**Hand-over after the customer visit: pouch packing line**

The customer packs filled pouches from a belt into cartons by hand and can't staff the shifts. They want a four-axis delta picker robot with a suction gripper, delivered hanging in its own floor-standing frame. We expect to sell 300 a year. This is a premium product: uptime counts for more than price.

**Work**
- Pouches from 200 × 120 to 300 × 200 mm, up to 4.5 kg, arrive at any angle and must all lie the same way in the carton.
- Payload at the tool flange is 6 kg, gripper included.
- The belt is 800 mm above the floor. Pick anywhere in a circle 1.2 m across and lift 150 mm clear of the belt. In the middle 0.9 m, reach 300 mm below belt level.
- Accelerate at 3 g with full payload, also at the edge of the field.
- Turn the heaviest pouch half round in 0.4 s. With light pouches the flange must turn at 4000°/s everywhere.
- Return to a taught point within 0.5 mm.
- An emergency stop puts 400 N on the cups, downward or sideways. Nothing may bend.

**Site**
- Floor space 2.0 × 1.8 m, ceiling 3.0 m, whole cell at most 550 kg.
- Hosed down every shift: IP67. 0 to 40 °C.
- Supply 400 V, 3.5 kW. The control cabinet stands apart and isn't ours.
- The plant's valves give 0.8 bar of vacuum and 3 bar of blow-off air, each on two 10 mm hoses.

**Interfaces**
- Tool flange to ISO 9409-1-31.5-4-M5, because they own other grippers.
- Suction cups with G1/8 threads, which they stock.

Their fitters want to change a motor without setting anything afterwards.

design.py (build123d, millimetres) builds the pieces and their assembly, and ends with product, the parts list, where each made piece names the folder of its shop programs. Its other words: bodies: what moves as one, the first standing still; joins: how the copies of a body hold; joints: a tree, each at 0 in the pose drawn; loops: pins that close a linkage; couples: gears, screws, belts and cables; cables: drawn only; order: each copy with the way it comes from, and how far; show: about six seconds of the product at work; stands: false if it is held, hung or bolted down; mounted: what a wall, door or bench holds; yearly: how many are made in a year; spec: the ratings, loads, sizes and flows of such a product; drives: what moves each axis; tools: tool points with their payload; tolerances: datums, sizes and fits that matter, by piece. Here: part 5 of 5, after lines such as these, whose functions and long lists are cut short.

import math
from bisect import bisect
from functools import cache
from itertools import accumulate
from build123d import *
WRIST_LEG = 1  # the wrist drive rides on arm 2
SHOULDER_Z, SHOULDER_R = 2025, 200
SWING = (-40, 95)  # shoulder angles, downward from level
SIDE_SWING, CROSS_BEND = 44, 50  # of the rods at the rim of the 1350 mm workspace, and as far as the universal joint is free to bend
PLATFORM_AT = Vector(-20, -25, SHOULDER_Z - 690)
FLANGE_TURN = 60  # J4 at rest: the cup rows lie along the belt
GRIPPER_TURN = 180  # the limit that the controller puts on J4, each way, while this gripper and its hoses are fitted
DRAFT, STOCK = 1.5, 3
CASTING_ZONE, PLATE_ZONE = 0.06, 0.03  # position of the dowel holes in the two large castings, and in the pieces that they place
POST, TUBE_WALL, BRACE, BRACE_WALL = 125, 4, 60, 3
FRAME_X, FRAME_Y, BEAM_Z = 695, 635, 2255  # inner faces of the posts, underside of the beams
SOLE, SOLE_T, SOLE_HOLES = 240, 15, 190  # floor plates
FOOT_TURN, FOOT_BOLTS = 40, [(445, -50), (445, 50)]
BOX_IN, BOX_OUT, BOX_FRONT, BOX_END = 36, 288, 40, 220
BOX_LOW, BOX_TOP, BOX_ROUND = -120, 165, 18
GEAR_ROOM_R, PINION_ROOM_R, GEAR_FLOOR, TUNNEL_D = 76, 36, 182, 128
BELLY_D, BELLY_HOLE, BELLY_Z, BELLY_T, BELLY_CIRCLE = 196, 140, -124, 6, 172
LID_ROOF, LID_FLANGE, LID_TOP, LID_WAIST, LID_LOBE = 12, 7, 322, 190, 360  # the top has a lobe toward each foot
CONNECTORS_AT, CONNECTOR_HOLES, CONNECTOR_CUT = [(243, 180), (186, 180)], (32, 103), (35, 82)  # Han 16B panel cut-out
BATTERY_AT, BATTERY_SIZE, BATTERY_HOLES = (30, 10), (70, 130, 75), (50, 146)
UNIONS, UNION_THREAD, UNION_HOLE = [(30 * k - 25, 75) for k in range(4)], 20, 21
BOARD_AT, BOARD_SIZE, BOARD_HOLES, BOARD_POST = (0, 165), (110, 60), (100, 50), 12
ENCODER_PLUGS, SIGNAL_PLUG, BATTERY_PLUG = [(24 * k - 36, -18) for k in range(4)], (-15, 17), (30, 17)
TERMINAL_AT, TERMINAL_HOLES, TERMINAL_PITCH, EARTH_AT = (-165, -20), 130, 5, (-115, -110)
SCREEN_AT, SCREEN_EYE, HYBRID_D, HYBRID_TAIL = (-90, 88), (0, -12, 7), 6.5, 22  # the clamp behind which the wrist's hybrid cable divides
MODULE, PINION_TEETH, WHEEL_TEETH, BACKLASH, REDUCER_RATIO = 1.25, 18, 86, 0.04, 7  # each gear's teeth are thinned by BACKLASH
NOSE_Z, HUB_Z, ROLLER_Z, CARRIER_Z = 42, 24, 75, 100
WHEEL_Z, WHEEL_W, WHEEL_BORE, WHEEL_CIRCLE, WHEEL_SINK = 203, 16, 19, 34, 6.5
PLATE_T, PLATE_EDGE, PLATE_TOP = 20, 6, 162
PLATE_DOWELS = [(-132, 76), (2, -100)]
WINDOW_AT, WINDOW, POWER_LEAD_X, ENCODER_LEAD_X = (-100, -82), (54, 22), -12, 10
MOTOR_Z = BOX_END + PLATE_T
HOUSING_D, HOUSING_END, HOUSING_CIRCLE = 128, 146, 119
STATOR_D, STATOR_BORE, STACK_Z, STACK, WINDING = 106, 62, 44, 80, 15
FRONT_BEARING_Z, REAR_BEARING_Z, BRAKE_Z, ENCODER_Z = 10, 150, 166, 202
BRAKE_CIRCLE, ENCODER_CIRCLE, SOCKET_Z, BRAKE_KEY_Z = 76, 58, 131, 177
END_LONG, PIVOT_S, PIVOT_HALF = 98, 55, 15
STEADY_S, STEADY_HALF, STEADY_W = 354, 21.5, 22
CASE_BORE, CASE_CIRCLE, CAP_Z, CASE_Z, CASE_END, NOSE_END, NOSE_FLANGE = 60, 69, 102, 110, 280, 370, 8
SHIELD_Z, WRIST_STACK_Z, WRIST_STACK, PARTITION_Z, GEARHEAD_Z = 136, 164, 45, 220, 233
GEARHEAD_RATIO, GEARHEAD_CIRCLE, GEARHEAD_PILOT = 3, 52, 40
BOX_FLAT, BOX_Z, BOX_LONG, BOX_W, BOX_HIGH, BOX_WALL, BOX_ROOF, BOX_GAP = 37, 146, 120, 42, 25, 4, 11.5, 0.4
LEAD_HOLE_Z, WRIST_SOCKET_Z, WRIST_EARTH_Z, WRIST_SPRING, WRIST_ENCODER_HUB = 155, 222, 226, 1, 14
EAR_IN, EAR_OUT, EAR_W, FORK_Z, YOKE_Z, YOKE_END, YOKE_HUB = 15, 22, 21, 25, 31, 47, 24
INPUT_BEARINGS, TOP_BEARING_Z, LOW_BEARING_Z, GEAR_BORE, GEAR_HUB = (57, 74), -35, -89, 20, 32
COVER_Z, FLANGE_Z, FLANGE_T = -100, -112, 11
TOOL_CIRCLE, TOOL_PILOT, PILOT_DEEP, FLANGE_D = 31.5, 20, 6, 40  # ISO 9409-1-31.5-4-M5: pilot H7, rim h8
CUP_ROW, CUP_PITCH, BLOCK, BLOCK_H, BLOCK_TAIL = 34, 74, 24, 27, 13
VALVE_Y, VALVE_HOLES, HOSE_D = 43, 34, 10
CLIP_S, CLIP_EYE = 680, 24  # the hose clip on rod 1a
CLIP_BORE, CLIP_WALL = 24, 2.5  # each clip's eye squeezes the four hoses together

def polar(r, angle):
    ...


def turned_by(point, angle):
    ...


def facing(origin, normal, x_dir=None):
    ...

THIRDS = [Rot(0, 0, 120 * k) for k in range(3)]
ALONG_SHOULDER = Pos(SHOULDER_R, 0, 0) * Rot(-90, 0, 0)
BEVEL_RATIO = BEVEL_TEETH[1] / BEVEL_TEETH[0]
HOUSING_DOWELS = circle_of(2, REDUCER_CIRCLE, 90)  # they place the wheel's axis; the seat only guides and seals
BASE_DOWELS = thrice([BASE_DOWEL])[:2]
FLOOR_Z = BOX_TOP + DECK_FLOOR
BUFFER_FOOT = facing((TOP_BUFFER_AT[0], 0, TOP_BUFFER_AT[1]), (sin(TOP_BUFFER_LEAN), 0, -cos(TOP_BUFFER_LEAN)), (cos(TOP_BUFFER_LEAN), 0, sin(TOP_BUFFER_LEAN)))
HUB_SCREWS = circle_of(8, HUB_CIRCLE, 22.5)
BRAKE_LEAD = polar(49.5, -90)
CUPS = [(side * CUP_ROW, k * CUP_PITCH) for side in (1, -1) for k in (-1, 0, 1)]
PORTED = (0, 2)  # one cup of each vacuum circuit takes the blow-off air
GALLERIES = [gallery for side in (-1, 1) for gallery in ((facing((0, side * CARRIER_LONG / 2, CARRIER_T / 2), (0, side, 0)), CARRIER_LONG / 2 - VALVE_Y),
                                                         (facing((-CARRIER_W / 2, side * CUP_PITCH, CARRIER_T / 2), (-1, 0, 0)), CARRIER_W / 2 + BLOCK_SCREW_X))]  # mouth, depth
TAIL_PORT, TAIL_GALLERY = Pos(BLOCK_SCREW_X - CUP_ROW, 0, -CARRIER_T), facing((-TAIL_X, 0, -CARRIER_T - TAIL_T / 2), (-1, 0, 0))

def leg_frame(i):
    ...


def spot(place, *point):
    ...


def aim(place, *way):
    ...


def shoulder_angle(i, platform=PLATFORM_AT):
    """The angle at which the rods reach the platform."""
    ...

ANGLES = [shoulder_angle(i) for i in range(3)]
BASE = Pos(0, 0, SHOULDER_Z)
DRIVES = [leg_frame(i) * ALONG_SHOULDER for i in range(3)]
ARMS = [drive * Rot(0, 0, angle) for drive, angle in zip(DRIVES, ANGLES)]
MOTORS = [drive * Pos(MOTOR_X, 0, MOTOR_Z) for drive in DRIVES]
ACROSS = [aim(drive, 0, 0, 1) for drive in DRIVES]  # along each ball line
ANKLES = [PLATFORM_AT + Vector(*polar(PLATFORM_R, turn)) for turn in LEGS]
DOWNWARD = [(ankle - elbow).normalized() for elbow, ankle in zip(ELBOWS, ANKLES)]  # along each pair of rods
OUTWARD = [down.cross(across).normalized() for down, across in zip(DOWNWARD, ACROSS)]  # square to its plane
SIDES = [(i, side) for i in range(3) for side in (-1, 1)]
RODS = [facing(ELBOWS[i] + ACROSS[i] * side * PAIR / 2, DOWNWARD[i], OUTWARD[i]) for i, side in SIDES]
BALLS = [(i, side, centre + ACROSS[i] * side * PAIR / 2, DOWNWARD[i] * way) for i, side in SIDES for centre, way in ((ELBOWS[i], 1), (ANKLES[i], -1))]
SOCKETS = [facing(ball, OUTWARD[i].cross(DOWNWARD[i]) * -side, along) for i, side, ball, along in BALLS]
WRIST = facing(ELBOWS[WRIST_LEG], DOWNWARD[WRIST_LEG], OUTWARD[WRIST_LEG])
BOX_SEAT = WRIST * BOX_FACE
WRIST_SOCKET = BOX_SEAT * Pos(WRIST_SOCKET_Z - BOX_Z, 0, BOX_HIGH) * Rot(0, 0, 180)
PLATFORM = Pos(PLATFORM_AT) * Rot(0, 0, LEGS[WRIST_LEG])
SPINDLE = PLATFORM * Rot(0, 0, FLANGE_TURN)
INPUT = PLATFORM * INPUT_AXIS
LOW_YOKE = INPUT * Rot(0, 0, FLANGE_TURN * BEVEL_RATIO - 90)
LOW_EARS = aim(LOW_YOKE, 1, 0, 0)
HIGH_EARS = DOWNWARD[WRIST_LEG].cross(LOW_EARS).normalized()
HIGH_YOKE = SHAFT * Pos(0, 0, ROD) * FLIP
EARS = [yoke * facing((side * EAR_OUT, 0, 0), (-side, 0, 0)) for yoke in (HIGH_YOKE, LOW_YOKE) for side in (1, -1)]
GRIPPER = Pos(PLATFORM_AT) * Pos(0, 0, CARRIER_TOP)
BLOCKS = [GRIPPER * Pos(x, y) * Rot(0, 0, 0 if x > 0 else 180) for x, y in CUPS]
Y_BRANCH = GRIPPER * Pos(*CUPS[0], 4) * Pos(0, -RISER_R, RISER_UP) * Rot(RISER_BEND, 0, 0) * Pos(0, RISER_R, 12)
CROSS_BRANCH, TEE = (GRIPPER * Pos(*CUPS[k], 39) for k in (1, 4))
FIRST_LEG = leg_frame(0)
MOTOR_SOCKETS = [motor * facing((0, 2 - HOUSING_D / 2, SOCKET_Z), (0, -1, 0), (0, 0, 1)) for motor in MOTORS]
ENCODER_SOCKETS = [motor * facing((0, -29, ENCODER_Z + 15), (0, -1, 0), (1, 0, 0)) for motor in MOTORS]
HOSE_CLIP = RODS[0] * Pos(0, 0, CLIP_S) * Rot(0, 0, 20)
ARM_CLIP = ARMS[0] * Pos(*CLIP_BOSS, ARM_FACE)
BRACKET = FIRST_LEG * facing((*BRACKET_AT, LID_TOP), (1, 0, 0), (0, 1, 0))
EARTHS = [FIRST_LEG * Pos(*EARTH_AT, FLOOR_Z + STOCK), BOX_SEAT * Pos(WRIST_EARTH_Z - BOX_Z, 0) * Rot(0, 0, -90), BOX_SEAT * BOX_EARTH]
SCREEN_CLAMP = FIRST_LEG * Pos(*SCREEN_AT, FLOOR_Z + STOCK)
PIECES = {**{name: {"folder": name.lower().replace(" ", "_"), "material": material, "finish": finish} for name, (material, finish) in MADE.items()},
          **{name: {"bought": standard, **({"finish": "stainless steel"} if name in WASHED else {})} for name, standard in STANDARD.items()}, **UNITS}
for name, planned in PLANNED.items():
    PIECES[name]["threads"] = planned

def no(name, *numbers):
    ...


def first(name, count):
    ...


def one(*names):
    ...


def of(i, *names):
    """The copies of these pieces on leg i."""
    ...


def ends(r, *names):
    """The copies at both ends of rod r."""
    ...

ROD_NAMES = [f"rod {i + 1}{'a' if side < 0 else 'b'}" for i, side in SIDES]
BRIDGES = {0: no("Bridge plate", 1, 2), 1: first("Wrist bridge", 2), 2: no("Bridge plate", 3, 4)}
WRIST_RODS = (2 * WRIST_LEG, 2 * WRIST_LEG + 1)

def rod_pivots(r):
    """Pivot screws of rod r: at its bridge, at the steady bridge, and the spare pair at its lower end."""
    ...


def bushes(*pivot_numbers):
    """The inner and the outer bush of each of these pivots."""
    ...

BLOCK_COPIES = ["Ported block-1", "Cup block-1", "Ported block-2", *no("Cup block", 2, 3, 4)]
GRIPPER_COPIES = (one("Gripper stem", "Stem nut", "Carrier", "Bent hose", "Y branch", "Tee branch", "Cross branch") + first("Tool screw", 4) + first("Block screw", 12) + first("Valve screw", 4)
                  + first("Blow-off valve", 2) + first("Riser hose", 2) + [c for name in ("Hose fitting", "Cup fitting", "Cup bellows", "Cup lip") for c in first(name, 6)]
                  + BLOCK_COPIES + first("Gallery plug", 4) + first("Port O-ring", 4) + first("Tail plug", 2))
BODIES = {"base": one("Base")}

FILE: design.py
for i in range(3):
    BODIES[f"arm {i + 1}"] = of(i, "Upper arm", "Core plug", "Clamp ring", "Arm screw", "Hub cap", "Cap O-ring", "Cap screw", "Output hub", "Hub nut", "Hub screw", "Hub dowel", "Arm dowel", "Output bearing inner", "Reducer carrier") + no("Ball stud", 4 * i + 1, 4 * i + 3)
    BODIES[f"wheel {i + 1}"] = of(i, "Reducer input", "Input wheel", "Wheel screw")
    BODIES[f"rotor {i + 1}"] = of(i, "Motor shaft", "Rotor", "Front bearing inner", "Rear bearing inner", "Brake key", "Brake disc", "Encoder disc", "Central screw")
    BODIES[f"bridge {i + 1}"] = BRIDGES[i] + bushes(*range(4 * i + 1, 4 * i + 5), *((17, 18) if i == WRIST_LEG else ()))
for r, rod in enumerate(ROD_NAMES):
    BODIES[rod] = ends(r, "Rod end", "Liner cup", "Liner ring", "Circlip", "Socket plug", "Joint cover", "Rod nut", "Rod sleeve") + no("Rod tube", r + 1) + rod_pivots(r) + (no("Rod collar", r % 2 + 1) if r in WRIST_RODS else [])
BODIES[ROD_NAMES[0]] += one("Hose clip")
BODIES["arm 1"] += one("Arm clip", "Clip screw")
BODIES.update({
    "steady": first("Steady bridge", 2) + bushes(13, 14, 15, 16, 19, 20),
    "wrist case": one("Wrist cap", "Wrist case", "Wrist nose", "Wrist stator", "Wrist shield", "Wrist encoder", "Gearhead case", "Nose seal", "Wrist wave washer", "Box gasket", "Terminal box", "Wrist socket", "Wrist plug")
    + no("Earth lock washer", 2, 3) + no("Earth lug", 2, 3) + ["Earth screw-2"] + one("Box earth screw", "Clamp plug") + first("Case screw", 8) + first("Gearhead screw", 4)
    + first("Wrist bearing outer", 2) + first("Wrist encoder screw", 2) + first("Box screw", 4) + no("Pivot screw", 17, 18, 19, 20),
    "wrist rotor": one("Wrist rotor", "Wrist motor shaft", "Wrist encoder disc", "Wrist central screw", "Gearhead input", "Clamp screw") + first("Wrist bearing inner", 2),
    "drive shaft": one("Gearhead output", "Shaft coupling", "Drive shaft", "Slide key", "Yoke") + first("Shaft key", 2) + first("Yoke screw", 2) + first("Cross bearing outer", 2),
    "cross": one("Cross") + first("Cross pin", 4) + first("Cross bearing inner", 4),
    "pinion": one("Bevel pinion", "Bearing spacer", "Seal sleeve", "Pinion bearing inner", "Mesh bearing inner") + ["Yoke-2", "Shaft key-3"] + no("Yoke screw", 3, 4) + no("Cross bearing outer", 3, 4),
    "platform": one("Platform", "Pinion cartridge", "Pinion seal", "Top bearing outer", "Lower bearing outer", "Gearbox cover", "Flange seal", "Pinion O-ring", "Gearbox O-ring", "Shim ring")
    + first("Grease plug", 2) + first("Grease plug washer", 2) + first("Cartridge screw", 2) + one("Pinion bearing outer", "Mesh bearing outer") + first("Gearbox bolt", 4) + no("Ball stud", *range(2, 13, 2)),
    "flange": one("Tool flange", "Gear spacer", "Output key", "Bevel gear", "Top bearing inner", "Lower bearing inner", "Flange washer", "Flange screw", "Tool dowel") + GRIPPER_COPIES,
})


def hinge(name, on, moves, point, axis, **more):
    return {"name": name, "type": "hinge", "on": on, "moves": moves, "at": list(point), "axis": list(axis), **more}


def ball_joint(name, on, moves, point, axis):
    return {"name": name, "type": "ball", "on": on, "moves": moves, "at": list(point), "axis": list(axis), "range": {"tilt": [-SIDE_SWING, SIDE_SWING], "lean": [-SIDE_SWING, SIDE_SWING], "turn": [-130, 130]}}


def pins(a, b, point, axis, apart):
    """A pivot that closes a loop in two bearings, so far to each side of the point."""
    return [{"between": [a, b], "at": list(point + axis * side * apart), "axis": list(axis)} for side in (-1, 1)]


WRIST_NORMAL, UJ = OUTWARD[WRIST_LEG], ANKLES[WRIST_LEG]
JOINTS, LOOPS, COUPLES = [], [], []
# The controller keeps the flange in a workspace 1350 across from 825 to 1200 under the shoulders, which narrows to 1000 at 1350 and has a low dome over its middle.
# Each shoulder's range is what that asks of it; one shoulder alone can't go to both its ends
for i in range(3):
    n = i + 1
    JOINTS += [hinge(f"J{n}", "base", f"arm {n}", DRIVES[i].position, ACROSS[i], range=[round(limit - ANGLES[i], 1) for limit in SWING]),
               hinge(f"wheel {n}", "base", f"wheel {n}", spot(DRIVES[i], 0, 0, WHEEL_Z), ACROSS[i]),
               hinge(f"rotor {n}", "base", f"rotor {n}", spot(MOTORS[i], 0, 0, STACK_Z), ACROSS[i])]
    JOINTS += [ball_joint(f"elbow {ROD_NAMES[r][4:]}", f"arm {n}", ROD_NAMES[r], RODS[r].position, ACROSS[i]) for r in (2 * i, 2 * i + 1)]
    JOINTS += [hinge(f"bridge {n}", ROD_NAMES[2 * i], f"bridge {n}", spot(RODS[2 * i], 0, 0, PIVOT_S), OUTWARD[i], range=[-SIDE_SWING, SIDE_SWING])]
    LOOPS += pins(f"bridge {n}", ROD_NAMES[2 * i + 1], spot(RODS[2 * i + 1], 0, 0, PIVOT_S), OUTWARD[i], PIVOT_HALF + 3)
    COUPLES += [{"follows": f"wheel {n}", "drive": f"J{n}", "ratio": REDUCER_RATIO, "between": of(i, "Reducer input", "Reducer carrier"), "unit": True},
                {"follows": f"rotor {n}", "drive": f"wheel {n}", "ratio": -WHEEL_TEETH / PINION_TEETH, "between": of(i, "Motor shaft", "Input wheel")}]
JOINTS += [
    ball_joint("ankle 1a", ROD_NAMES[0], "platform", BALLS[1][2], ACROSS[0]),
    hinge("steady", ROD_NAMES[WRIST_RODS[0]], "steady", spot(RODS[WRIST_RODS[0]], 0, 0, STEADY_S), WRIST_NORMAL, range=[-SIDE_SWING, SIDE_SWING]),
    hinge("wrist lug", f"bridge {WRIST_LEG + 1}", "wrist case", spot(WRIST, 0, 0, PIVOT_S), WRIST_NORMAL, range=[-SIDE_SWING, SIDE_SWING]),
    hinge("J4", "platform", "flange", spot(PLATFORM, 0, 0, LOW_BEARING_Z), (0, 0, 1), range=[-360, 360]),
    hinge("pinion", "platform", "pinion", spot(INPUT, 0, 0, INPUT_BEARINGS[0]), aim(INPUT, 0, 0, 1)),
    hinge("cross", "pinion", "cross", UJ, LOW_EARS, range=[-CROSS_BEND, CROSS_BEND]),
    hinge("J4 shaft", "wrist case", "drive shaft", spot(WRIST, 0, 0, CASE_END), DOWNWARD[WRIST_LEG], range=[-360 * BEVEL_RATIO, 360 * BEVEL_RATIO]),
    hinge("wrist rotor", "wrist case", "wrist rotor", spot(WRIST, 0, 0, PARTITION_Z), DOWNWARD[WRIST_LEG]),
]
LOOPS += [{"between": [ROD_NAMES[r], "platform"], "at": list(BALLS[2 * r + 1][2]), "type": "ball"} for r in range(1, 6)]
LOOPS += pins("steady", ROD_NAMES[WRIST_RODS[1]], spot(RODS[WRIST_RODS[1]], 0, 0, STEADY_S), WRIST_NORMAL, STEADY_HALF + 3)
LOOPS += pins("wrist case", "steady", spot(WRIST, 0, 0, STEADY_S), WRIST_NORMAL, STEADY_HALF + 3) + pins("drive shaft", "cross", UJ, HIGH_EARS, EAR_OUT - 2)
COUPLES += [{"follows": "J4", "drive": "pinion", "ratio": 1 / BEVEL_RATIO, "between": one("Bevel gear", "Bevel pinion")},
            {"follows": "wrist rotor", "drive": "J4 shaft", "ratio": GEARHEAD_RATIO, "between": one("Gearhead input", "Gearhead output"), "unit": True}]


def paired(how, firsts, seconds):
    return [[a, b, how] for a, b in zip(firsts, seconds, strict=True)]


# Every screw on a moving link, the ball studs, socket plugs, wheel screws, bearing nuts and hub nuts are set with thread locker. Flange sealant closes hanger to base, gear plate to base,
# arm to hub, cap and nose to the wrist case, the gearhead's screws and plug, the gripper's plugs and the seal sleeve on its shaft. Neither is listed
JOINS = paired("weld", first("Post", 4), first("Floor plate", 4)) + paired("weld", first("Post", 4) + first("Beam cap", 4) + first("Knee brace", 4), no("Cross beam", 1, 1, 2, 2) * 3)  # MAG fillet welds
JOINS += paired("weld", first("Knee brace", 4), first("Post", 4)) + paired("weld", no("Side beam", 1, 1, 2, 2), no("Cross beam", 1, 2, 1, 2)) + paired("weld", no("Side rail", 1, 1), no("Post", 1, 3))
JOINS += paired("weld", one("Top diagonal", "Top diagonal", "Front mount", "Front mount", "Rear mount", "Left mount"), ["Cross beam-1", "Side beam-1", "Cross beam-1", "Side beam-2", "Cross beam-2", "Side beam-1"])
for i in range(3):
    for a, b in (("Outer seal", "Bearing housing"), ("Inner seal", "Bearing housing"), ("Output bearing inner", "Output hub"), ("Hub dowel", "Output hub"), ("Arm dowel", "Output hub"), ("Motor seal", "Front shield"),
                 ("Front bearing inner", "Motor shaft"), ("Rear bearing inner", "Motor shaft"), ("Lead grommet", "Gear plate"), ("Stator pin", "Motor housing")):
        JOINS += paired("press", of(i, a), of(i, b))
    JOINS += paired("glue", of(i, "Rotor"), of(i, "Motor shaft"))  # retaining compound
    JOINS += paired("glue", of(i, "Stator"), of(i, "Motor housing"))  # heat-conducting epoxy, good to 155 C
    JOINS += paired("press", of(i, "Plate dowel", "Housing dowel", "Core plug"), one("Base") * 2 + of(i, "Upper arm") * 2)
JOINS += paired("press", one("Base dowel") + first("Foot dowel", 2), one("Base", "Rear mount", "Left mount"))
JOINS += paired("glue", one("Base diamond pin") + first("Plate diamond pin", 3), one("Base") * 4)  # retaining compound; the housing's pin is kept in by the reducer's flange
JOINS += paired("snap", first("Joint cover", 12), first("Rod end", 12)) + paired("glue", first("Rod sleeve", 12), [c for c in first("Rod tube", 6) for _ in (0, 1)])  # epoxy, set to length in a jig
JOINS += paired("glue", first("Rod collar", 2), no("Rod tube", *(r + 1 for r in WRIST_RODS)))
JOINS += [["Hose clip-1", "Rod tube-1", "clamp"], ["Gearhead input-1", "Wrist motor shaft-1", "clamp"]]
PLUGS, PLUGGED = first("Motor plug", 3) + first("Encoder plug", 3) + one("Wrist plug"), first("Motor socket", 3) + first("Encoder", 3) + one("Wrist socket")
JOINS += paired("press", PLUGS, PLUGGED)  # each plug is pushed on and then locked by its own coupling nut
BUSHED = [plate for i in range(3) for plate in BRIDGES[i] for _ in (0, 1)] + no("Steady bridge", 1, 1, 2, 2) + first("Wrist bridge", 2) + first("Steady bridge", 2)
JOINS += paired("press", first("Pivot bush", 2 * len(BUSHED)), BUSHED * 2)
JOINS += paired("press", one("Wrist shield", "Nose seal", "Pinion seal", "Flange seal", "Tool dowel"), one("Wrist case", "Wrist nose", "Pinion cartridge", "Gearbox cover", "Tool flange"))

JOINS += paired("glue", one("Wrist stator"), one("Wrist case"))  # heat-conducting epoxy, good to 155 C
JOINS += paired("glue", one("Wrist rotor", "Shaft coupling", "Drive shaft", "Bevel pinion"), one("Wrist motor shaft", "Gearhead output") + first("Yoke", 2))  # retaining compound
JOINS += paired("press", first("Wrist bearing inner", 2), no("Wrist motor shaft", 1, 1))
JOINS += paired("press", first("Cross pin", 4) + first("Cross bearing inner", 4), one("Cross") * 4 + first("Cross pin", 4))
JOINS += paired("glue", first("Cross bearing outer", 4), no("Yoke", 1, 1, 2, 2))  # retaining compound
JOINS += paired("press", one("Pinion bearing inner", "Mesh bearing inner", "Top bearing inner", "Lower bearing inner"), one("Bevel pinion") * 2 + one("Tool flange") * 2)
JOINS += paired("press", first("Cup bellows", 6) + first("Cup lip", 6), first("Cup fitting", 6) + first("Cup bellows", 6))
JOINS += paired("press", (one("Bent hose") + first("Riser hose", 2)) * 2, no("Hose fitting", 1, 2, 5) + one("Y branch", "Cross branch", "Tee branch"))  # the collets of the push-in ports hold them


def put(names, way=(0, 0, 1), travel=60, **more):
    return {"put": names, "from": [round(v, 6) for v in Vector(way).normalized()], "travel": travel, **more}


def start(names):
    return {"put": names}


def group(name, *steps):
    return {"group": name, "steps": list(steps)}


def swung_in(names, *moves):
    return {"put": names, "path": [[round(v, 3) for v in Vector(move)] for move in moves]}


ABOVE, BELOW = Vector(0, 0, 1), Vector(0, 0, -1)


def frame_steps():
    return [start(first("Floor plate", 4)), put(first("Post", 4)), put(first("Cross beam", 2), travel=150), put(no("Beam cap", 1, 3), (-1, 0, 0)), put(no("Beam cap", 2, 4), (1, 0, 0)),
            put(first("Side beam", 2), travel=150), put(one("Top diagonal"), travel=150), swung_in(one("Front mount"), (0, 0, -30), (-300, 0, 0), (0, -700, 0)),
            swung_in(one("Rear mount"), (0, 0, -30), (0, 600, 0)), swung_in(one("Left mount"), (0, 0, -30), (-600, 0, 0)),
            put(one("Side rail"), (-1, 0, 0), 130), put(first("Knee brace", 2), (0, -1, 0), 120), put(no("Knee brace", 3, 4), (0, 1, 0), 120)]


def motor_steps(i):
    """The stator's epoxy cures before its pin is driven."""
    back, top = ACROSS[i], ABOVE
    return [group(f"rotor set {i + 1}", start(of(i, "Motor shaft")), put(of(i, "Rotor"), back, 190), put(of(i, "Front bearing inner", "Front bearing outer"), -back, 70),
                  put(of(i, "Rear bearing inner", "Rear bearing outer"), back, 80), put(of(i, "Brake key"), aim(MOTORS[i], *polar(1, 180 / PINION_TEETH), 0), 15)),
            group(f"motor {i + 1}", start(of(i, "Motor housing")), put(of(i, "Stator"), back, 130), put(of(i, "Stator pin"), top, 20), put(of(i, "Front shield"), -back, 30), put(of(i, "Front shield screw"), -back, 30),
                  put([f"@rotor set {i + 1}"], back, 200), put(of(i, "Motor seal"), -back, 50), put(of(i, "Motor wave washer"), back, 70),
                  put(of(i, "Rear shield"), back, 90), put(of(i, "Rear shield screw"), back, 40),
                  put(of(i, "Brake", "Brake disc"), back, 70), put(of(i, "Brake screw"), back), put(of(i, "Encoder", "Encoder disc"), back, 30), put(of(i, "Encoder screw", "Central screw"), back, 40),
                  put(of(i, "Motor socket"), top, 20))]


def output_steps(i):
    back = ACROSS[i]
    return [group(f"output {i + 1}", start(of(i, "Bearing housing")), put(of(i, "Output bearing inner", "Output bearing outer"), back, 120), put(of(i, "Bearing nut"), back, 110),
                  put(of(i, "Inner seal"), -back, 30), put(of(i, "Outer seal"), -back, 20), put([f"@hub {i + 1}"], -back, 90), put(of(i, "Hub nut"), back, 110),
                  put(of(i, "Reducer case", "Reducer carrier", "Reducer input"), back, 100),
                  put(of(i, "Hub screw"), -back, 100), put(of(i, "Housing O-ring"), -back, 140))]


def shoulder_steps(i):
    back, out = ACROSS[i], aim(DRIVES[i], 1, 0, 0)
    (level_washer, drain_washer), (level, drain) = of(i, "Oil plug washer"), of(i, "Oil plug")
    return [put(of(i, "Housing dowel", "Housing diamond pin"), back, 50), put([f"@output {i + 1}"], back, 220), put(of(i, "Reducer screw"), back), put(of(i, "Input wheel"), back, 30), put(of(i, "Wheel screw"), back, 30), put(of(i, "Plate dowel", "Plate diamond pin"), back, 20),
            put([drain_washer], BELOW, 20), put([drain], BELOW, 20), put([level_washer, *of(i, "Breather washer")], out, 20), put([level, *of(i, "Lower buffer")], out, 20), put(of(i, "Breather"), out, 20)]


def arm_steps(i):
    """The long screws on the inner side are moved across the recess, to clear the next gearbox."""
    back, along, out = ACROSS[i], aim(ARMS[i], 1, 0, 0), aim(DRIVES[i], 1, 0, 0)
    screws = [swung_in([screw], back * -118, out * (25 - turned_by(point, ANGLES[i])[0]) * (1 - abs(turned_by(point, ANGLES[i])[1]) / 30), back * -31, out * 400)
              for screw, point in zip(of(i, "Arm screw"), HUB_SCREWS)]
    return [swung_in([f"@arm {i + 1}"], back * -21, along * 300), put(of(i, "Clamp ring"), -back, 45), *screws,
            group(f"cap {i + 1}", start(of(i, "Hub cap")), put(of(i, "Cap O-ring"), back, 10)), put([f"@cap {i + 1}"], -back, 10), put(of(i, "Cap screw"), -back, 15)]


def cover_steps(i):
    back = ACROSS[i]
    return [put(of(i, "Gear plate"), back, 30), put(of(i, "Plate screw"), back, 40), put(of(i, "Lead grommet", "Motor O-ring"), back, 30), put([f"@motor {i + 1}"], back),
            put(of(i, "Motor screw"), back, 30), put(of(i, "Motor plug", "Encoder plug"), ABOVE, 20),
            put(of(i, "Cover gasket"), back, 250), put(of(i, "Motor cover"), back, 260), put(of(i, "Cover screw"), back, 30)]


def rod_steps(r):
    i = r // 2
    down, inward = DOWNWARD[i], aim(SOCKETS[2 * r], 0, 0, 1)
    steps = [start(no("Rod tube", r + 1))] + ([put(no("Rod collar", r % 2 + 1), -down, 240)] if r in WRIST_RODS else [put(one("Hose clip"), down, 240)] * (r == 0))
    for e, way in ((2 * r + 1, -down), (2 * r + 2, down)):
        steps += [put(no(name, e), way) for name in ("Rod sleeve", "Rod nut", "Rod end")]
    steps += [put(ends(r, name), inward) for name in ("Liner cup", "Ball stud", "Liner ring", "Circlip", "Joint cover")]
    spare = rod_pivots(r)[-2:]
    return [group(ROD_NAMES[r], *steps, put(spare[:1], OUTWARD[i], 20), put(spare[1:], -OUTWARD[i], 20))]


def hanging_steps(r):
    """The studs are keyed in through the open crowns, one end after the other (45 N m); then the plugs are set."""
    i, side = SIDES[r]
    out, away = aim(DRIVES[i], 1, 0, 0), ACROSS[i] * side
    steps = [swung_in([f"@{ROD_NAMES[r]}"], away * 18.5, *([out * 200] if r < 5 else [out * 40, BELOW * 500, (0, -1200, 0)]))]
    return (steps if r else [put([f"@{ROD_NAMES[r]}"], away, 25), put(["@wrist gearbox"], -away, 25)]) + [put(ends(r, "Socket plug"), -aim(SOCKETS[2 * r], 0, 0, 1), 10)]


def bridge_steps(name, plates, i, screws):
    """Each plate takes its bushes on the bench, and goes on from its own side."""
    steps = []
    for plate, side, own in zip(plates, (1, -1), screws):
        inner, outer = bushes(*own)[:len(own)], bushes(*own)[len(own):]
        steps += [group(f"{name} {plate}", start([plate]), put(inner, OUTWARD[i] * -side, 15), put(outer, OUTWARD[i] * side, 15)), swung_in([f"@{name} {plate}"], OUTWARD[i] * side * 2, ACROSS[i] * 400),
                  swung_in(no("Pivot screw", *own), OUTWARD[i] * side * 18, DOWNWARD[i] * 10, ACROSS[i] * 400)]
    return steps


def actuator_steps():
    down, key, inner, across = DOWNWARD[WRIST_LEG], HIGH_EARS, -WRIST_NORMAL, aim(WRIST, 0, 1, 0)
    return [group("wrist rotor set", start(one("Wrist motor shaft")), put(one("Wrist rotor"), -down, 100), put(one("Wrist bearing inner", "Wrist bearing outer"), down),
                  put(["Wrist bearing inner-2", "Wrist bearing outer-2"], -down)),
            group("nose", start(one("Wrist nose")), put(one("Nose seal"), -down, 20)),
            group("gearhead", start(one("Gearhead case", "Gearhead input", "Gearhead output")), put(["Shaft key-1"], key, 10), put(["@nose"], down, 50), put(first("Gearhead screw", 4), down, 50),
                  put(one("Shaft coupling"), down, 80)),
            group("box", start(one("Terminal box")), *[put([name], -inner, 25) for name in ("Earth lock washer-3", "Earth lug-3", "Box earth screw-1", "Box gasket-1")]),
            group("actuator", start(one("Wrist case")), put(one("Wrist stator"), -down, 120), put(one("Wrist wave washer"), -down, 130), put(["@wrist rotor set"], -down, 150), put(one("Wrist shield"), -down, 50),
                  put(one("Wrist encoder", "Wrist encoder disc"), -down, 40), put(first("Wrist encoder screw", 2) + one("Wrist central screw"), -down, 40), put(one("Wrist cap"), -down, 20), put(first("Case screw", 4), -down, 20),
                  put(["@gearhead"], down), put(no("Case screw", 5, 6, 7, 8), down, 40), put(one("Clamp screw"), across, 50), put(one("Clamp plug"), across, 15),
                  *[put(no(name, 2), inner, 15) for name in ("Earth lock washer", "Earth lug", "Earth screw")], *[put(names, inner, 35) for names in (["@box"], first("Box screw", 4), one("Wrist socket"))])]


def platform_steps():
    """Each bearing of the universal joint goes in under a flat punch that bears on both its rings."""
    up, key = -aim(INPUT, 0, 0, 1), aim(SPINDLE, 1, 0, 0)
    joint = [start(["Yoke-2"]), put(one("Cross"), up, 30)]
    for k, ear in list(enumerate(EARS, 1))[::-1]:
        joint += [put(["Yoke-1"], -DOWNWARD[WRIST_LEG], 40)] * (k == 2) + [put([f"Cross pin-{k}"], -aim(ear, 0, 0, 1), 20), put([f"Cross bearing inner-{k}", f"Cross bearing outer-{k}"], -aim(ear, 0, 0, 1), 10)]
    return [group("bottom cover", start(one("Gearbox cover")), put(one("Gearbox O-ring"), ABOVE, 25), put(one("Flange seal"), BELOW, 20)),
            group("spindle", start(one("Tool flange")), put(["@bottom cover"], ABOVE, 90), put(one("Lower bearing inner", "Lower bearing outer"), ABOVE, 70), put(one("Gear spacer")),
                  put(one("Output key"), key, 10), put(one("Bevel gear")), put(one("Top bearing inner", "Top bearing outer"), ABOVE, 15), put(one("Flange washer"), ABOVE, 10),
                  put(one("Flange screw"), ABOVE, 25), put(one("Shim ring"), ABOVE, 15), put(one("Tool dowel"), BELOW, 15)),
            group("cartridge", start(one("Pinion cartridge")), put(one("Mesh bearing inner", "Mesh bearing outer"), -up, 15), put(one("Bevel pinion"), -up), put(one("Bearing spacer"), up),
                  put(one("Pinion bearing inner", "Pinion bearing outer"), up), put(one("Seal sleeve"), up), put(one("Pinion seal"), up), put(["Shaft key-3"], LOW_EARS, 10),
                  put(one("Pinion O-ring"), -up, 45)),
            group("universal joint", *joint),
            group("wrist gearbox", start(one("Platform")), put(["@spindle"], BELOW, 90), put(first("Gearbox bolt", 4), BELOW, 20), put(["@cartridge"], up, 90),
                  put(first("Cartridge screw", 2), up, 20), *[put(first(name, 2), aim(PLATFORM, 1, 0, 0), 15) for name in ("Grease plug washer", "Grease plug")],
                  put(["@universal joint"], up, 45), put(["Yoke screw-3"], aim(LOW_YOKE, 0, 1, 0), 8), put(["Yoke screw-4"], -LOW_EARS, 8))]


def gripper_steps():
    tails = {k + 1: [put(no("Tail plug", n), aim(BLOCKS[k] * TAIL_GALLERY, 0, 0, 1), 10)] for n, k in enumerate(PORTED, 1)}
    blocks = [group(f"cup {k}", start([block]), *tails.get(k, []), *[put(no(name, k), BELOW, 15) for name in ("Cup fitting", "Cup bellows", "Cup lip")]) for k, block in enumerate(BLOCK_COPIES, 1)]
    plugs = [put(no("Gallery plug", k), aim(mouth, 0, 0, 1), 10) for k, (mouth, _) in enumerate(GALLERIES, 1)]
    return [*blocks, group("carrier", start(one("Carrier")), *plugs, put(no("Port O-ring", 1, 3), ABOVE, 10), put(no("Port O-ring", 2, 4), BELOW, 10), put(first("Blow-off valve", 2)), put(first("Valve screw", 4))),
            put(one("Gripper stem"), BELOW, 15), put(first("Tool screw", 4), BELOW, 25), put(["@carrier"], BELOW, 100), put(one("Stem nut"), BELOW, 25),
            *[put([f"@cup {k}"], BELOW, 30) for k in range(1, 7)], put(first("Block screw", 12), BELOW, 25), put(first("Hose fitting", 6), travel=20),
            put(one("Bent hose") + first("Riser hose", 2), travel=18), put(one("Y branch"), aim(Y_BRANCH, 0, 0, 1), 14), put(one("Tee branch", "Cross branch"), travel=13)]


ORDER = frame_steps()
for i in range(3):
    ORDER += motor_steps(i) + [group(f"hub {i + 1}", start(of(i, "Output hub")), put(of(i, "Hub dowel"), ACROSS[i], 20), put(of(i, "Arm dowel"), -ACROSS[i], 20))] + output_steps(i)
    ORDER += [group(f"arm {i + 1}", start(of(i, "Upper arm")), put(of(i, "Core plug")[:1], aim(ARMS[i], -1, 0, 0), 15), put(of(i, "Core plug")[1:], aim(ARMS[i], 0, -1, 0), 15))]
ORDER += [group("hanger", start(one("Hanger")), put(first("Buffer seat", 3), BELOW), put(first("Buffer screw", 6), BELOW, 25),
                *[put(of(i, "Upper buffer"), aim(leg_frame(i) * BUFFER_FOOT, 0, 0, 1), 20) for i in range(3)]),
          group("bracket", start(one("Hose bracket")), put(first("Bulkhead union", 4), aim(BRACKET, 0, 0, 1), 35), put(first("Union nut", 4), aim(BRACKET, 0, 0, -1), 35)),
          group("top cover", start(one("Top cover")), put(one("Battery O-ring")),
                *[put([f"Connector {part}-{k}" for part in ("base", "hood", "gland")] + no("Connector latch", 2 * k - 1, 2 * k)) for k in (1, 2)],
                put(one("Battery case")), put(first("Connector screw", 12), travel=100), put(["@bracket"]), put(first("Bracket washer", 4)), put(first("Bracket screw", 4)))]
# The robot is built and wired on the floor, with the top cover standing beside the tub on its three leads. It is then hoisted between the mounts and turned onto them.
ORDER += [group("robot", start(one("Base")), *[step for steps in (shoulder_steps, arm_steps, cover_steps) for i in range(3) for step in steps(i)],
                put(one("Arm clip"), ACROSS[0], 20), put(one("Clip screw"), ACROSS[0], 20), put(one("Belly gasket"), BELOW), put(one("Belly cover"), BELOW), put(first("Belly screw", 6), BELOW),
                put(one("Belly gland"), BELOW), put(one("Base dowel", "Base diamond pin"), travel=25), put(["@hanger"], ABOVE, 150), put(first("Base screw", 9)), put(first("Board post", 4)),
                put(one("Encoder board", "Terminal strip", "Screen clamp")), put(first("Board screw", 4) + first("Terminal screw", 2) + one("Screen screw")), put(one("Earth lock washer")), put(one("Earth lug")), put(one("Earth screw")),
                put(one("Top gasket")), put(["@top cover"], ABOVE, 200), put(first("Top screw", 9))),
          put(["@robot"], BELOW, 450, turn={"at": [0, 0, SHOULDER_Z], "axis": [0, 0, 1], "angle": -FOOT_TURN}), put(first("Foot dowel", 2)), put(first("Foot bolt", 6), BELOW)]
ORDER += platform_steps() + actuator_steps() + [step for r in range(6) for step in rod_steps(r)]
ORDER += [step for r in range(6) for step in hanging_steps(r)]
ORDER += [group("wrist drive", start(one("Drive shaft")), put(["Slide key-1", "Shaft key-2"], HIGH_EARS, 10), put(["@actuator"], -DOWNWARD[WRIST_LEG])),
          swung_in(["@wrist drive"], DOWNWARD[WRIST_LEG] * (FORK_Z - YOKE_END - 2), WRIST_NORMAL * 150), put(["Yoke screw-1"], aim(HIGH_YOKE, 0, 1, 0), 8), put(["Yoke screw-2"], -HIGH_EARS, 8),
          swung_in(one("Wrist plug"), WRIST_NORMAL * -10, DOWNWARD[WRIST_LEG] * 150)]
for i in range(3):
    ORDER += bridge_steps("bushed", BRIDGES[i], i, [(4 * i + k, 4 * i + k + 1, *((17 + k // 3,) if i == WRIST_LEG else ())) for k in (1, 3)])
ORDER += bridge_steps("bushed", first("Steady bridge", 2), WRIST_LEG, [(13, 14, 19), (15, 16, 20)]) + gripper_steps()


def cable(d, finish, *stops):
    """Through (body, point) or (body, point, direction); where no direction is given it runs on smoothly."""
    points = [Vector(stop[1]) for stop in stops]
    ways = [Vector(stop[2]) if len(stop) > 2 else (points[min(k + 1, len(points) - 1)] - points[k]).normalized() + (points[k] - points[max(k - 1, 0)]).normalized() if 0 < k < len(stops) - 1
            else points[max(k, 1)] - points[max(k, 1) - 1] for k, stop in enumerate(stops)]
    return {"d": d, "finish": finish, "through": [[stop[0], [round(v, 2) for v in point], [round(v, 4) for v in way.normalized()]] for stop, point, way in zip(stops, points, ways)]}


def on(body, place, *stops):
    """Stops given in a frame: (x, y, z), or (x, y, z, direction)."""
    return [(body, spot(place, *stop[:3]), *[aim(place, *way) for way in stop[3:]]) for stop in stops]


def terminal(k):
    return TERMINAL_AT[0] + 15, TERMINAL_AT[1] + TERMINAL_PITCH * (2 * k - 10.5), FLOOR_Z + STOCK + 14, (1, 0, 0)


def board_plug(plug, way):
    return BOARD_AT[0] + plug[0], BOARD_AT[1] + plug[1], FLOOR_Z + STOCK + BOARD_POST + 9, way


# Supply, all from the cabinet through the two connectors on the top cover:
#   3 x 400 V, 3.5 A rated and 10.5 A peak: amplifier 1, 2, 3 -> power connector -> terminal strip -> orange lead -> motor plug -> stator of J1, J2, J3
#   400 V, 1.7 A rated and held to 2.9 A peak: amplifier 4 -> power connector -> terminal strip -> power cores of the grey hybrid cable -> wrist plug -> terminal box -> wrist stator
#   24 V, 2.5 A: brake output, dropped with motor power by the cabinet's two-channel stop -> power connector -> terminal strip -> pair in each orange lead -> brakes of J1 to J3
#   5 V, 0.4 A and four serial pairs: servo card -> signal connector -> encoder board -> a keyed plug for each axis -> green leads -> encoders; a white lead joins each shoulder's thermistor to its encoder
#   J4's green lead is the screened element of the hybrid cable, which divides at the screen clamp: it runs unbroken from its plug to the wrist, and no encoder line is on the strip
#   The strip's 24 ways: 1 for the earth screw, 6 for each shoulder (three phases, earth, brake pair), 4 for the wrist, 1 spare
#   6 V, under 1 mA: battery case -> encoder board -> encoders
#   Earth: power connector -> terminal strip -> earth screw in the hanger; a core of each motor lead -> the socket in each motor housing, and the earth screws in the wrist case and its terminal box
#   Fuses and overload protection are in the cabinet, which also reads the thermistors; F1 on the board guards the 5 V
#   Vacuum (two hoses) and 0.3 MPa blow-off air (two hoses): the cell's valves -> bulkhead unions in the bracket -> arm 1 -> rod 1a -> cups and blow-off valves
#   To let go, the cell shuts off the vacuum and pulses the air: each check valve opens into one vacuum circuit, through the carrier and a ported block
#   The three leads from the top cover lie in service loops, so that the cover can be lifted 350 mm and set aside while they are connected
DOWNWARDS, UPWARDS = (0, 0, -1), (0, 0, 1)
CABLES = [
    cable(14, "black rubber", *on("base", FIRST_LEG, (*CONNECTORS_AT[0], LID_TOP, DOWNWARDS), (230, 128, 250), (185, 10, 250), (140, -110, 250), (20, -175, 255), (-90, -150, 268), (-150, -75, 272),
                                  (TERMINAL_AT[0], TERMINAL_AT[1], FLOOR_Z + STOCK + 24, DOWNWARDS))),
    cable(3, "#9ab82a rubber", *on("base", FIRST_LEG, (*terminal(0)[:3], (1, 0, 0)), (-126, -70, 192), (EARTH_AT[0], EARTH_AT[1] + 16, FLOOR_Z + STOCK + 3.5, (0, -1, 0)))),
    cable(10, "grey rubber", *on("base", FIRST_LEG, (*CONNECTORS_AT[1], LID_TOP, DOWNWARDS), (158, 140, 268), (40, 75, 285), (-110, 45, 285), (-230, 55, 270), (-235, 130, 258), (-80, 175, 258),
                                 board_plug(SIGNAL_PLUG, DOWNWARDS))),
    cable(4, "red rubber", *on("base", FIRST_LEG, (*BATTERY_AT, LID_TOP, DOWNWARDS), (55, 0, 295), (160, 55, 275), (215, 200, 235), (150, 225, 232), (60, 195, 240), board_plug(BATTERY_PLUG, DOWNWARDS))),
]
for i in range(3):
    leg, motor, window_u = leg_frame(i), MOTORS[i], SHOULDER_R + WINDOW_AT[0]
    CABLES += [
        cable(10, "orange rubber", *on("base", FIRST_LEG, terminal(2 + 3 * i), (-70, 22 * i - 45, 215 + 14 * i)), *on("base", leg, (20, 35, 150, DOWNWARDS), (66, 84, 96), (window_u + POWER_LEAD_X, 190, -WINDOW_AT[1], (0, 1, 0)),
                                                                                                                 (window_u + POWER_LEAD_X, MOTOR_Z + 10, -WINDOW_AT[1], (0, 1, 0))), *on("base", MOTOR_SOCKETS[i], (-26, 0, 21.7, (1, 0, 0)))),
        cable(6, "green rubber", *on("base", FIRST_LEG, board_plug(ENCODER_PLUGS[i], UPWARDS), (18 * i - 25, 100, 250 + 9 * i)), *on("base", leg, (45, 30, 150, DOWNWARDS), (80, 74, 108), (window_u + ENCODER_LEAD_X, 190, -WINDOW_AT[1], (0, 1, 0)),
                                                                                                                                (window_u + ENCODER_LEAD_X, MOTOR_Z - 2, -WINDOW_AT[1], (0, 1, 0))),
              *on("base", motor, (-36, -72, 60), (-42, -66, 160), (-44, -50, 198)), *on("base", ENCODER_SOCKETS[i], (-20, 0, 15.7, (1, 0, 0)))),
        cable(4, "orange rubber", *on("base", motor, (0, 4 - HOUSING_D / 2, SOCKET_Z), (0, -49.5, SOCKET_Z))),
        cable(2, "blue rubber", *on("base", motor, (0, -55, SOCKET_Z + 2), (-1, -51.4, SOCKET_Z + 6), (-1, BRAKE_LEAD[1], HOUSING_END - 4, UPWARDS), (-1, BRAKE_LEAD[1], BRAKE_Z + 4, UPWARDS), (0, -45, BRAKE_Z + 20))),
        cable(1.5, "white rubber", *on("base", motor, (1.2, -48, STACK_Z + STACK + WINDING - 1, UPWARDS), (1.2, BRAKE_LEAD[1], HOUSING_END - 4, UPWARDS), (1.2, BRAKE_LEAD[1], BRAKE_Z + 4, UPWARDS),
                                       (8, -48, ENCODER_Z - 4), (11, -40, ENCODER_Z + 6), (*polar(25, -65), ENCODER_Z + 6))),
    ]
IN_BOX = WRIST_SOCKET_Z - BOX_Z
CABLES += [
    cable(3, "green rubber", *on("base", FIRST_LEG, board_plug(ENCODER_PLUGS[3], UPWARDS), (10, 168, 240), (-70, 140, 225), (-128, 106, 200)), *on("base", SCREEN_CLAMP, (-HYBRID_TAIL, SCREEN_EYE[1] + 1.6, SCREEN_EYE[2], (1, 0, 0)))),
    cable(3.2, "orange rubber", *on("base", FIRST_LEG, terminal(10.5)), *on("base", SCREEN_CLAMP, (-HYBRID_TAIL, SCREEN_EYE[1] - 1.6, SCREEN_EYE[2], (1, 0, 0)))),
    cable(HYBRID_D, "#9a9aa2 rubber", *on("base", SCREEN_CLAMP, (-HYBRID_TAIL, *SCREEN_EYE[1:], (1, 0, 0)), (10, *SCREEN_EYE[1:], (1, 0, 0))), *on("base", FIRST_LEG, (-40, 50, 195), (0, 0, 140, DOWNWARDS), (0, 0, BELLY_Z - 40, DOWNWARDS)), *on("base", BASE, (35, 20, -270)), *on("wrist case", BASE, (130, 65, -340)),
          *on("wrist case", WRIST_SOCKET, (-95, 0, 21.7, (1, 0, 0)), (-26, 0, 21.7, (1, 0, 0)))),
    cable(4, "orange rubber", *on("wrist case", BOX_SEAT, (IN_BOX - 1, 2, BOX_HIGH - 4, DOWNWARDS), (IN_BOX - 14, 6.5, 9), (26, 6.5, 10), (LEAD_HOLE_Z - BOX_Z + 2, 1, 1, DOWNWARDS), (LEAD_HOLE_Z - BOX_Z + 2, 1, -10.5, DOWNWARDS))),
    cable(3, "green rubber", *on("wrist case", BOX_SEAT, (IN_BOX - 2, -2, BOX_HIGH - 4, DOWNWARDS), (IN_BOX - 14, -6.5, 9), (26, -6.5, 10), (LEAD_HOLE_Z - BOX_Z - 2, -1, 1, DOWNWARDS)),
          *on("wrist case", WRIST, (-28, 0, LEAD_HOLE_Z - 3), (-25, 0, SHIELD_Z + 9, DOWNWARDS), (-25, 0, SHIELD_Z - 2, DOWNWARDS), (-14.5, 0, SHIELD_Z - 12, (1, 0, 0)))),
    cable(2, "#9ab82a rubber", *on("wrist case", BOX_SEAT, (IN_BOX + 1, 0, BOX_HIGH - 4, DOWNWARDS), (IN_BOX + 9, 6, 10), (IN_BOX + 26, 13, 7, (1, 0, 0)), (IN_BOX + 32, 6, 5, (0, -1, 0))), *on("wrist case", EARTHS[1], (0, 16, 3.5, (0, -1, 0)))),
    cable(2, "#9ab82a rubber", *on("wrist case", EARTHS[2], (0, 16, 3.5, (0, 1, 0))), *on("wrist case", BOX_SEAT, (IN_BOX + 4, -9, 9), (IN_BOX + 26, -13, 5, (1, 0, 0)), (IN_BOX + 32, -6, 3, (0, 1, 0))),
          *on("wrist case", EARTHS[1], (0, 16, 2, (0, -1, 0)))),
]
# The hoses are held by the clips on arm 1 and rod 1a, and hang free between them. A bow of 900 mm over the frame lets the arm go through its whole range,
# and the last loop lets the gripper turn by GRIPPER_TURN. The points between the clips only give the loops their shape
HOSE_BOW = [(300, 425), (430, 515), (540, 555), (595, 480), (535, 370), (470, 265)]  # r and z
HOSE_LOOPS = [  # each hose as it hangs beside arm 1: at least 940 long between the clips, which are 850 apart at most, at the rim of the workspace
    [(125, -505, 25), (180, -560, -75), (165, -625, -175), (105, -605, -305), (45, -485, -380)], [(155, -500, -30), (245, -530, -140), (230, -505, -310), (160, -460, -375), (40, -390, -390)],
    [(175, -510, 20), (240, -475, -95), (258, -420, -250), (170, -390, -348), (30, -368, -377)], [(140, -515, 0), (215, -478, -105), (298, -425, -230), (240, -397, -325), (60, -374, -390)]]
HOSE_TIE, HOSE_TIE_WAY, HOSE_TIE_D = Vector(25, -300, -8), (0.37, 0.84, 0.4), 28  # from the platform to the first hose, where a cable tie gathers the last loop
HOSE_ENDS = [(Y_BRANCH, (0, 7, 46)), (GRIPPER, (0, -VALVE_Y, 56)), (CROSS_BRANCH, (0, 0, 42)), (GRIPPER, (0, VALVE_Y, 56))]
HOSE_REACH = [[], [(25, -95, -65)], [(52, -95, -50), (45, -18, -94, (-0.4, 0.8, -0.5))], [(66, -85, -38), (58, -8, -94), (18, 33, -120, (-0.7, 0.4, -0.5))]]
for k, (loop, (port, mouth), reach) in enumerate(zip(HOSE_LOOPS, HOSE_ENDS, HOSE_REACH)):
    a, b, side = 11 * (k % 2), 11 * (k // 2), 11 * k - 16.5
    u, v = HOSE_D * (k % 2 - 0.5), HOSE_D * (k // 2 - 0.5)  # its place in a clip's eye
    CABLES.append(cable(HOSE_D, "black rubber", *on("base", BRACKET, *[(*UNIONS[k], z, UPWARDS) for z in (10, 40)]), *on("base", FIRST_LEG, *[(r, side + 45, z) for r, z in HOSE_BOW]),
                        *on("arm 1", ARM_CLIP, *[(v - CLIP_EYE, y, CLIP_BORE / 2 + CLIP_WALL + u, (0, 1, 0)) for y in (-15, 20)]), *on("rod 1a", BASE, *loop),
                        *on("rod 1a", HOSE_CLIP, (CLIP_EYE + u, v, -8, UPWARDS), (CLIP_EYE + u, v, 20, UPWARDS)),
                        *on("platform", Pos(PLATFORM_AT), (-120 + a, -205 - b, 55), (-100 + a, -275 - b, -50), (-25 + a, -335, -70 + b), tuple(HOSE_TIE + (a, 0, b)), (30 + a, -170, b - 14), *reach),
                        *on("flange", port, (*mouth[:2], mouth[2] + 6, DOWNWARDS), (*mouth, DOWNWARDS))))
CABLES += [
    cable(2.5, "white plastic", *on("platform", facing(PLATFORM_AT + HOSE_TIE + (5.5, 0, 5.5), HOSE_TIE_WAY), *[(*polar(HOSE_TIE_D / 2, a), 0, (*polar(1, a + 90), 0)) for a in range(0, 361, 45)])),
    cable(HOSE_D, "black rubber", *on("flange", Y_BRANCH, (0, 17, 6, DOWNWARDS), (0, 17, -4, DOWNWARDS)),
          *on("flange", GRIPPER, (56, -20, 42), (57, 22, 50), (44, 56, 78), (5, 75, 78), (-26, 75, 56), (*CUPS[5], 28, DOWNWARDS), (*CUPS[5], 12, DOWNWARDS))),
    cable(HOSE_D, "black rubber", *on("flange", CROSS_BRANCH, (0, 21, 24, (0, 1, 0)), (0, 38, 24, (0, 1, 0))), *on("flange", GRIPPER, (*CUPS[2], 26, DOWNWARDS), (*CUPS[2], 12, DOWNWARDS))),
    cable(HOSE_D, "black rubber", *on("flange", TEE, (0, -21, 24, (0, -1, 0)), (0, -38, 24, (0, -1, 0))), *on("flange", GRIPPER, (*CUPS[3], 26, DOWNWARDS), (*CUPS[3], 12, DOWNWARDS))),
    cable(HOSE_D, "black rubber", *on("flange", TEE, (0, 21, 24, (0, 1, 0)), (0, 27, 24, (0, 1, 0))),
          *on("flange", GRIPPER, (-50, 60, 70, (-0.8, 0.5, 0.3)), (-86, 60, 82, (-0.8, -0.6, 0.3)), (-100, 5, 90, (0.3, -1, 0)), (-51, -54, 80), (2, -70, 70, (0.9, 0.3, -0.2))),
          *on("flange", CROSS_BRANCH, (0, -27, 24, (0, 1, 0)), (0, -21, 24, (0, 1, 0)))),
]


def reaching(out, dz, turn):
    to = Vector(*polar(out, FLANGE_TURN - 90), PLATFORM_AT.Z + dz)
    return {**{f"J{i + 1}": round(shoulder_angle(i, to) - ANGLES[i], 1) for i in range(3)}, "J4 shaft": turn * BEVEL_RATIO}


SHOW = [{"move": reaching(*to), "seconds": seconds} for *to, seconds in (
    (0, -160, 0, 0.7), (0, -30, 0, 0.5), (350, -60, GRIPPER_TURN, 0.9), (350, -500, GRIPPER_TURN, 0.9), (350, -60, 0, 0.8), (-200, -30, -GRIPPER_TURN, 1), (-200, -160, -GRIPPER_TURN, 0.5))]
SHOW.append({"move": dict.fromkeys(SHOW[0]["move"], 0), "seconds": 0.8})


def located(place, z, holes, zone=CASTING_ZONE):
    """Reamed holes for dowels, held in position."""
    return [{"at": [round(v, 2) for v in spot(place, x, y, z)], "size": "H7", "position": zone} for x, y in holes]


TOLERANCES = {
    "Base": {"features": located(Location(), BOX_TOP - 5, BASE_DOWELS)
             + [hole for third in THIRDS for z, holes in ((BOX_END - 5, PLATE_DOWELS), (GEAR_FLOOR - 3, HOUSING_DOWELS)) for hole in located(third * ALONG_SHOULDER, z, holes)]},
    "Hanger": {"features": located(Location(), BOX_TOP + 5, BASE_DOWELS)},
    "Gear plate": {"features": located(Location(), PLATE_T / 2, PLATE_DOWELS, PLATE_ZONE)},
    "Bearing housing": {"features": located(Location(), GEAR_FLOOR - NOSE_Z + 3, HOUSING_DOWELS, PLATE_ZONE)},
}

product = {
    "name": "Four-axis delta picker with suction gripper and cell frame",
    "yearly": 300,
    "pieces": PIECES,
    "bodies": BODIES,
    "joins": JOINS,
    "joints": JOINTS,
    "loops": LOOPS,
    "couples": COUPLES,
    "stands": False,
    "mounted": first("Floor plate", 4),  # each is held down by four M16 anchors
    "drives": [{"joint": f"J{i + 1}", "by": of(i, "Stator", "Rotor"), "rated": 135, "peak": 380, "speed": 500, "brake": True} for i in range(3)]
    + [{"joint": "J4 shaft", "by": one("Wrist stator", "Wrist rotor"), "rated": 3.6, "peak": 6.3, "speed": 4000 * BEVEL_RATIO}],
    "tools": [{"on": "Tool flange-1", "at": list(spot(PLATFORM, 0, 0, FLANGE_Z)), "payload_kg": 6}],
    "tolerances": TOLERANCES,
    "cables": CABLES,
    "order": ORDER,
    "show": SHOW,
    "spec": {
        "grams": 530000,  # 343 kg of frame, and 187 kg of robot with its gripper
        "size": [2 * FRAME_X + POST + SOLE, 2 * FRAME_Y + POST + SOLE, None],
        "volts": 400, "watts": 3500, "ip": 67,
        "mates": [["Tool flange-1", f"PCD {TOOL_CIRCLE}"], ["Cup block-1", "G1/8"]],
        "loads": [{"on": "Tool flange-1", "newtons": 400, "way": way} for way in ([0, 0, -1], [1, 0, 0])]
        + [{"on": "Carrier-1", "newtons": 400, "way": [1, 0, 0], "at": list(spot(GRIPPER, 0, 0, -BLOCK_H - 42))}],
        "flows": [{"of": "air", "bar": 0.8, "in": list(spot(BLOCKS[3], 0, 0, 8)), "out": list(spot(BLOCKS[3], 0, 0, -BLOCK_H - 20)), "bore": 5},
                  {"of": "air", "bar": 3, "in": list(spot(GRIPPER, 0, VALVE_Y, 45)), "out": list(spot(BLOCKS[2], 0, 0, -BLOCK_H - 4)), "bore": 3}],
    },
}
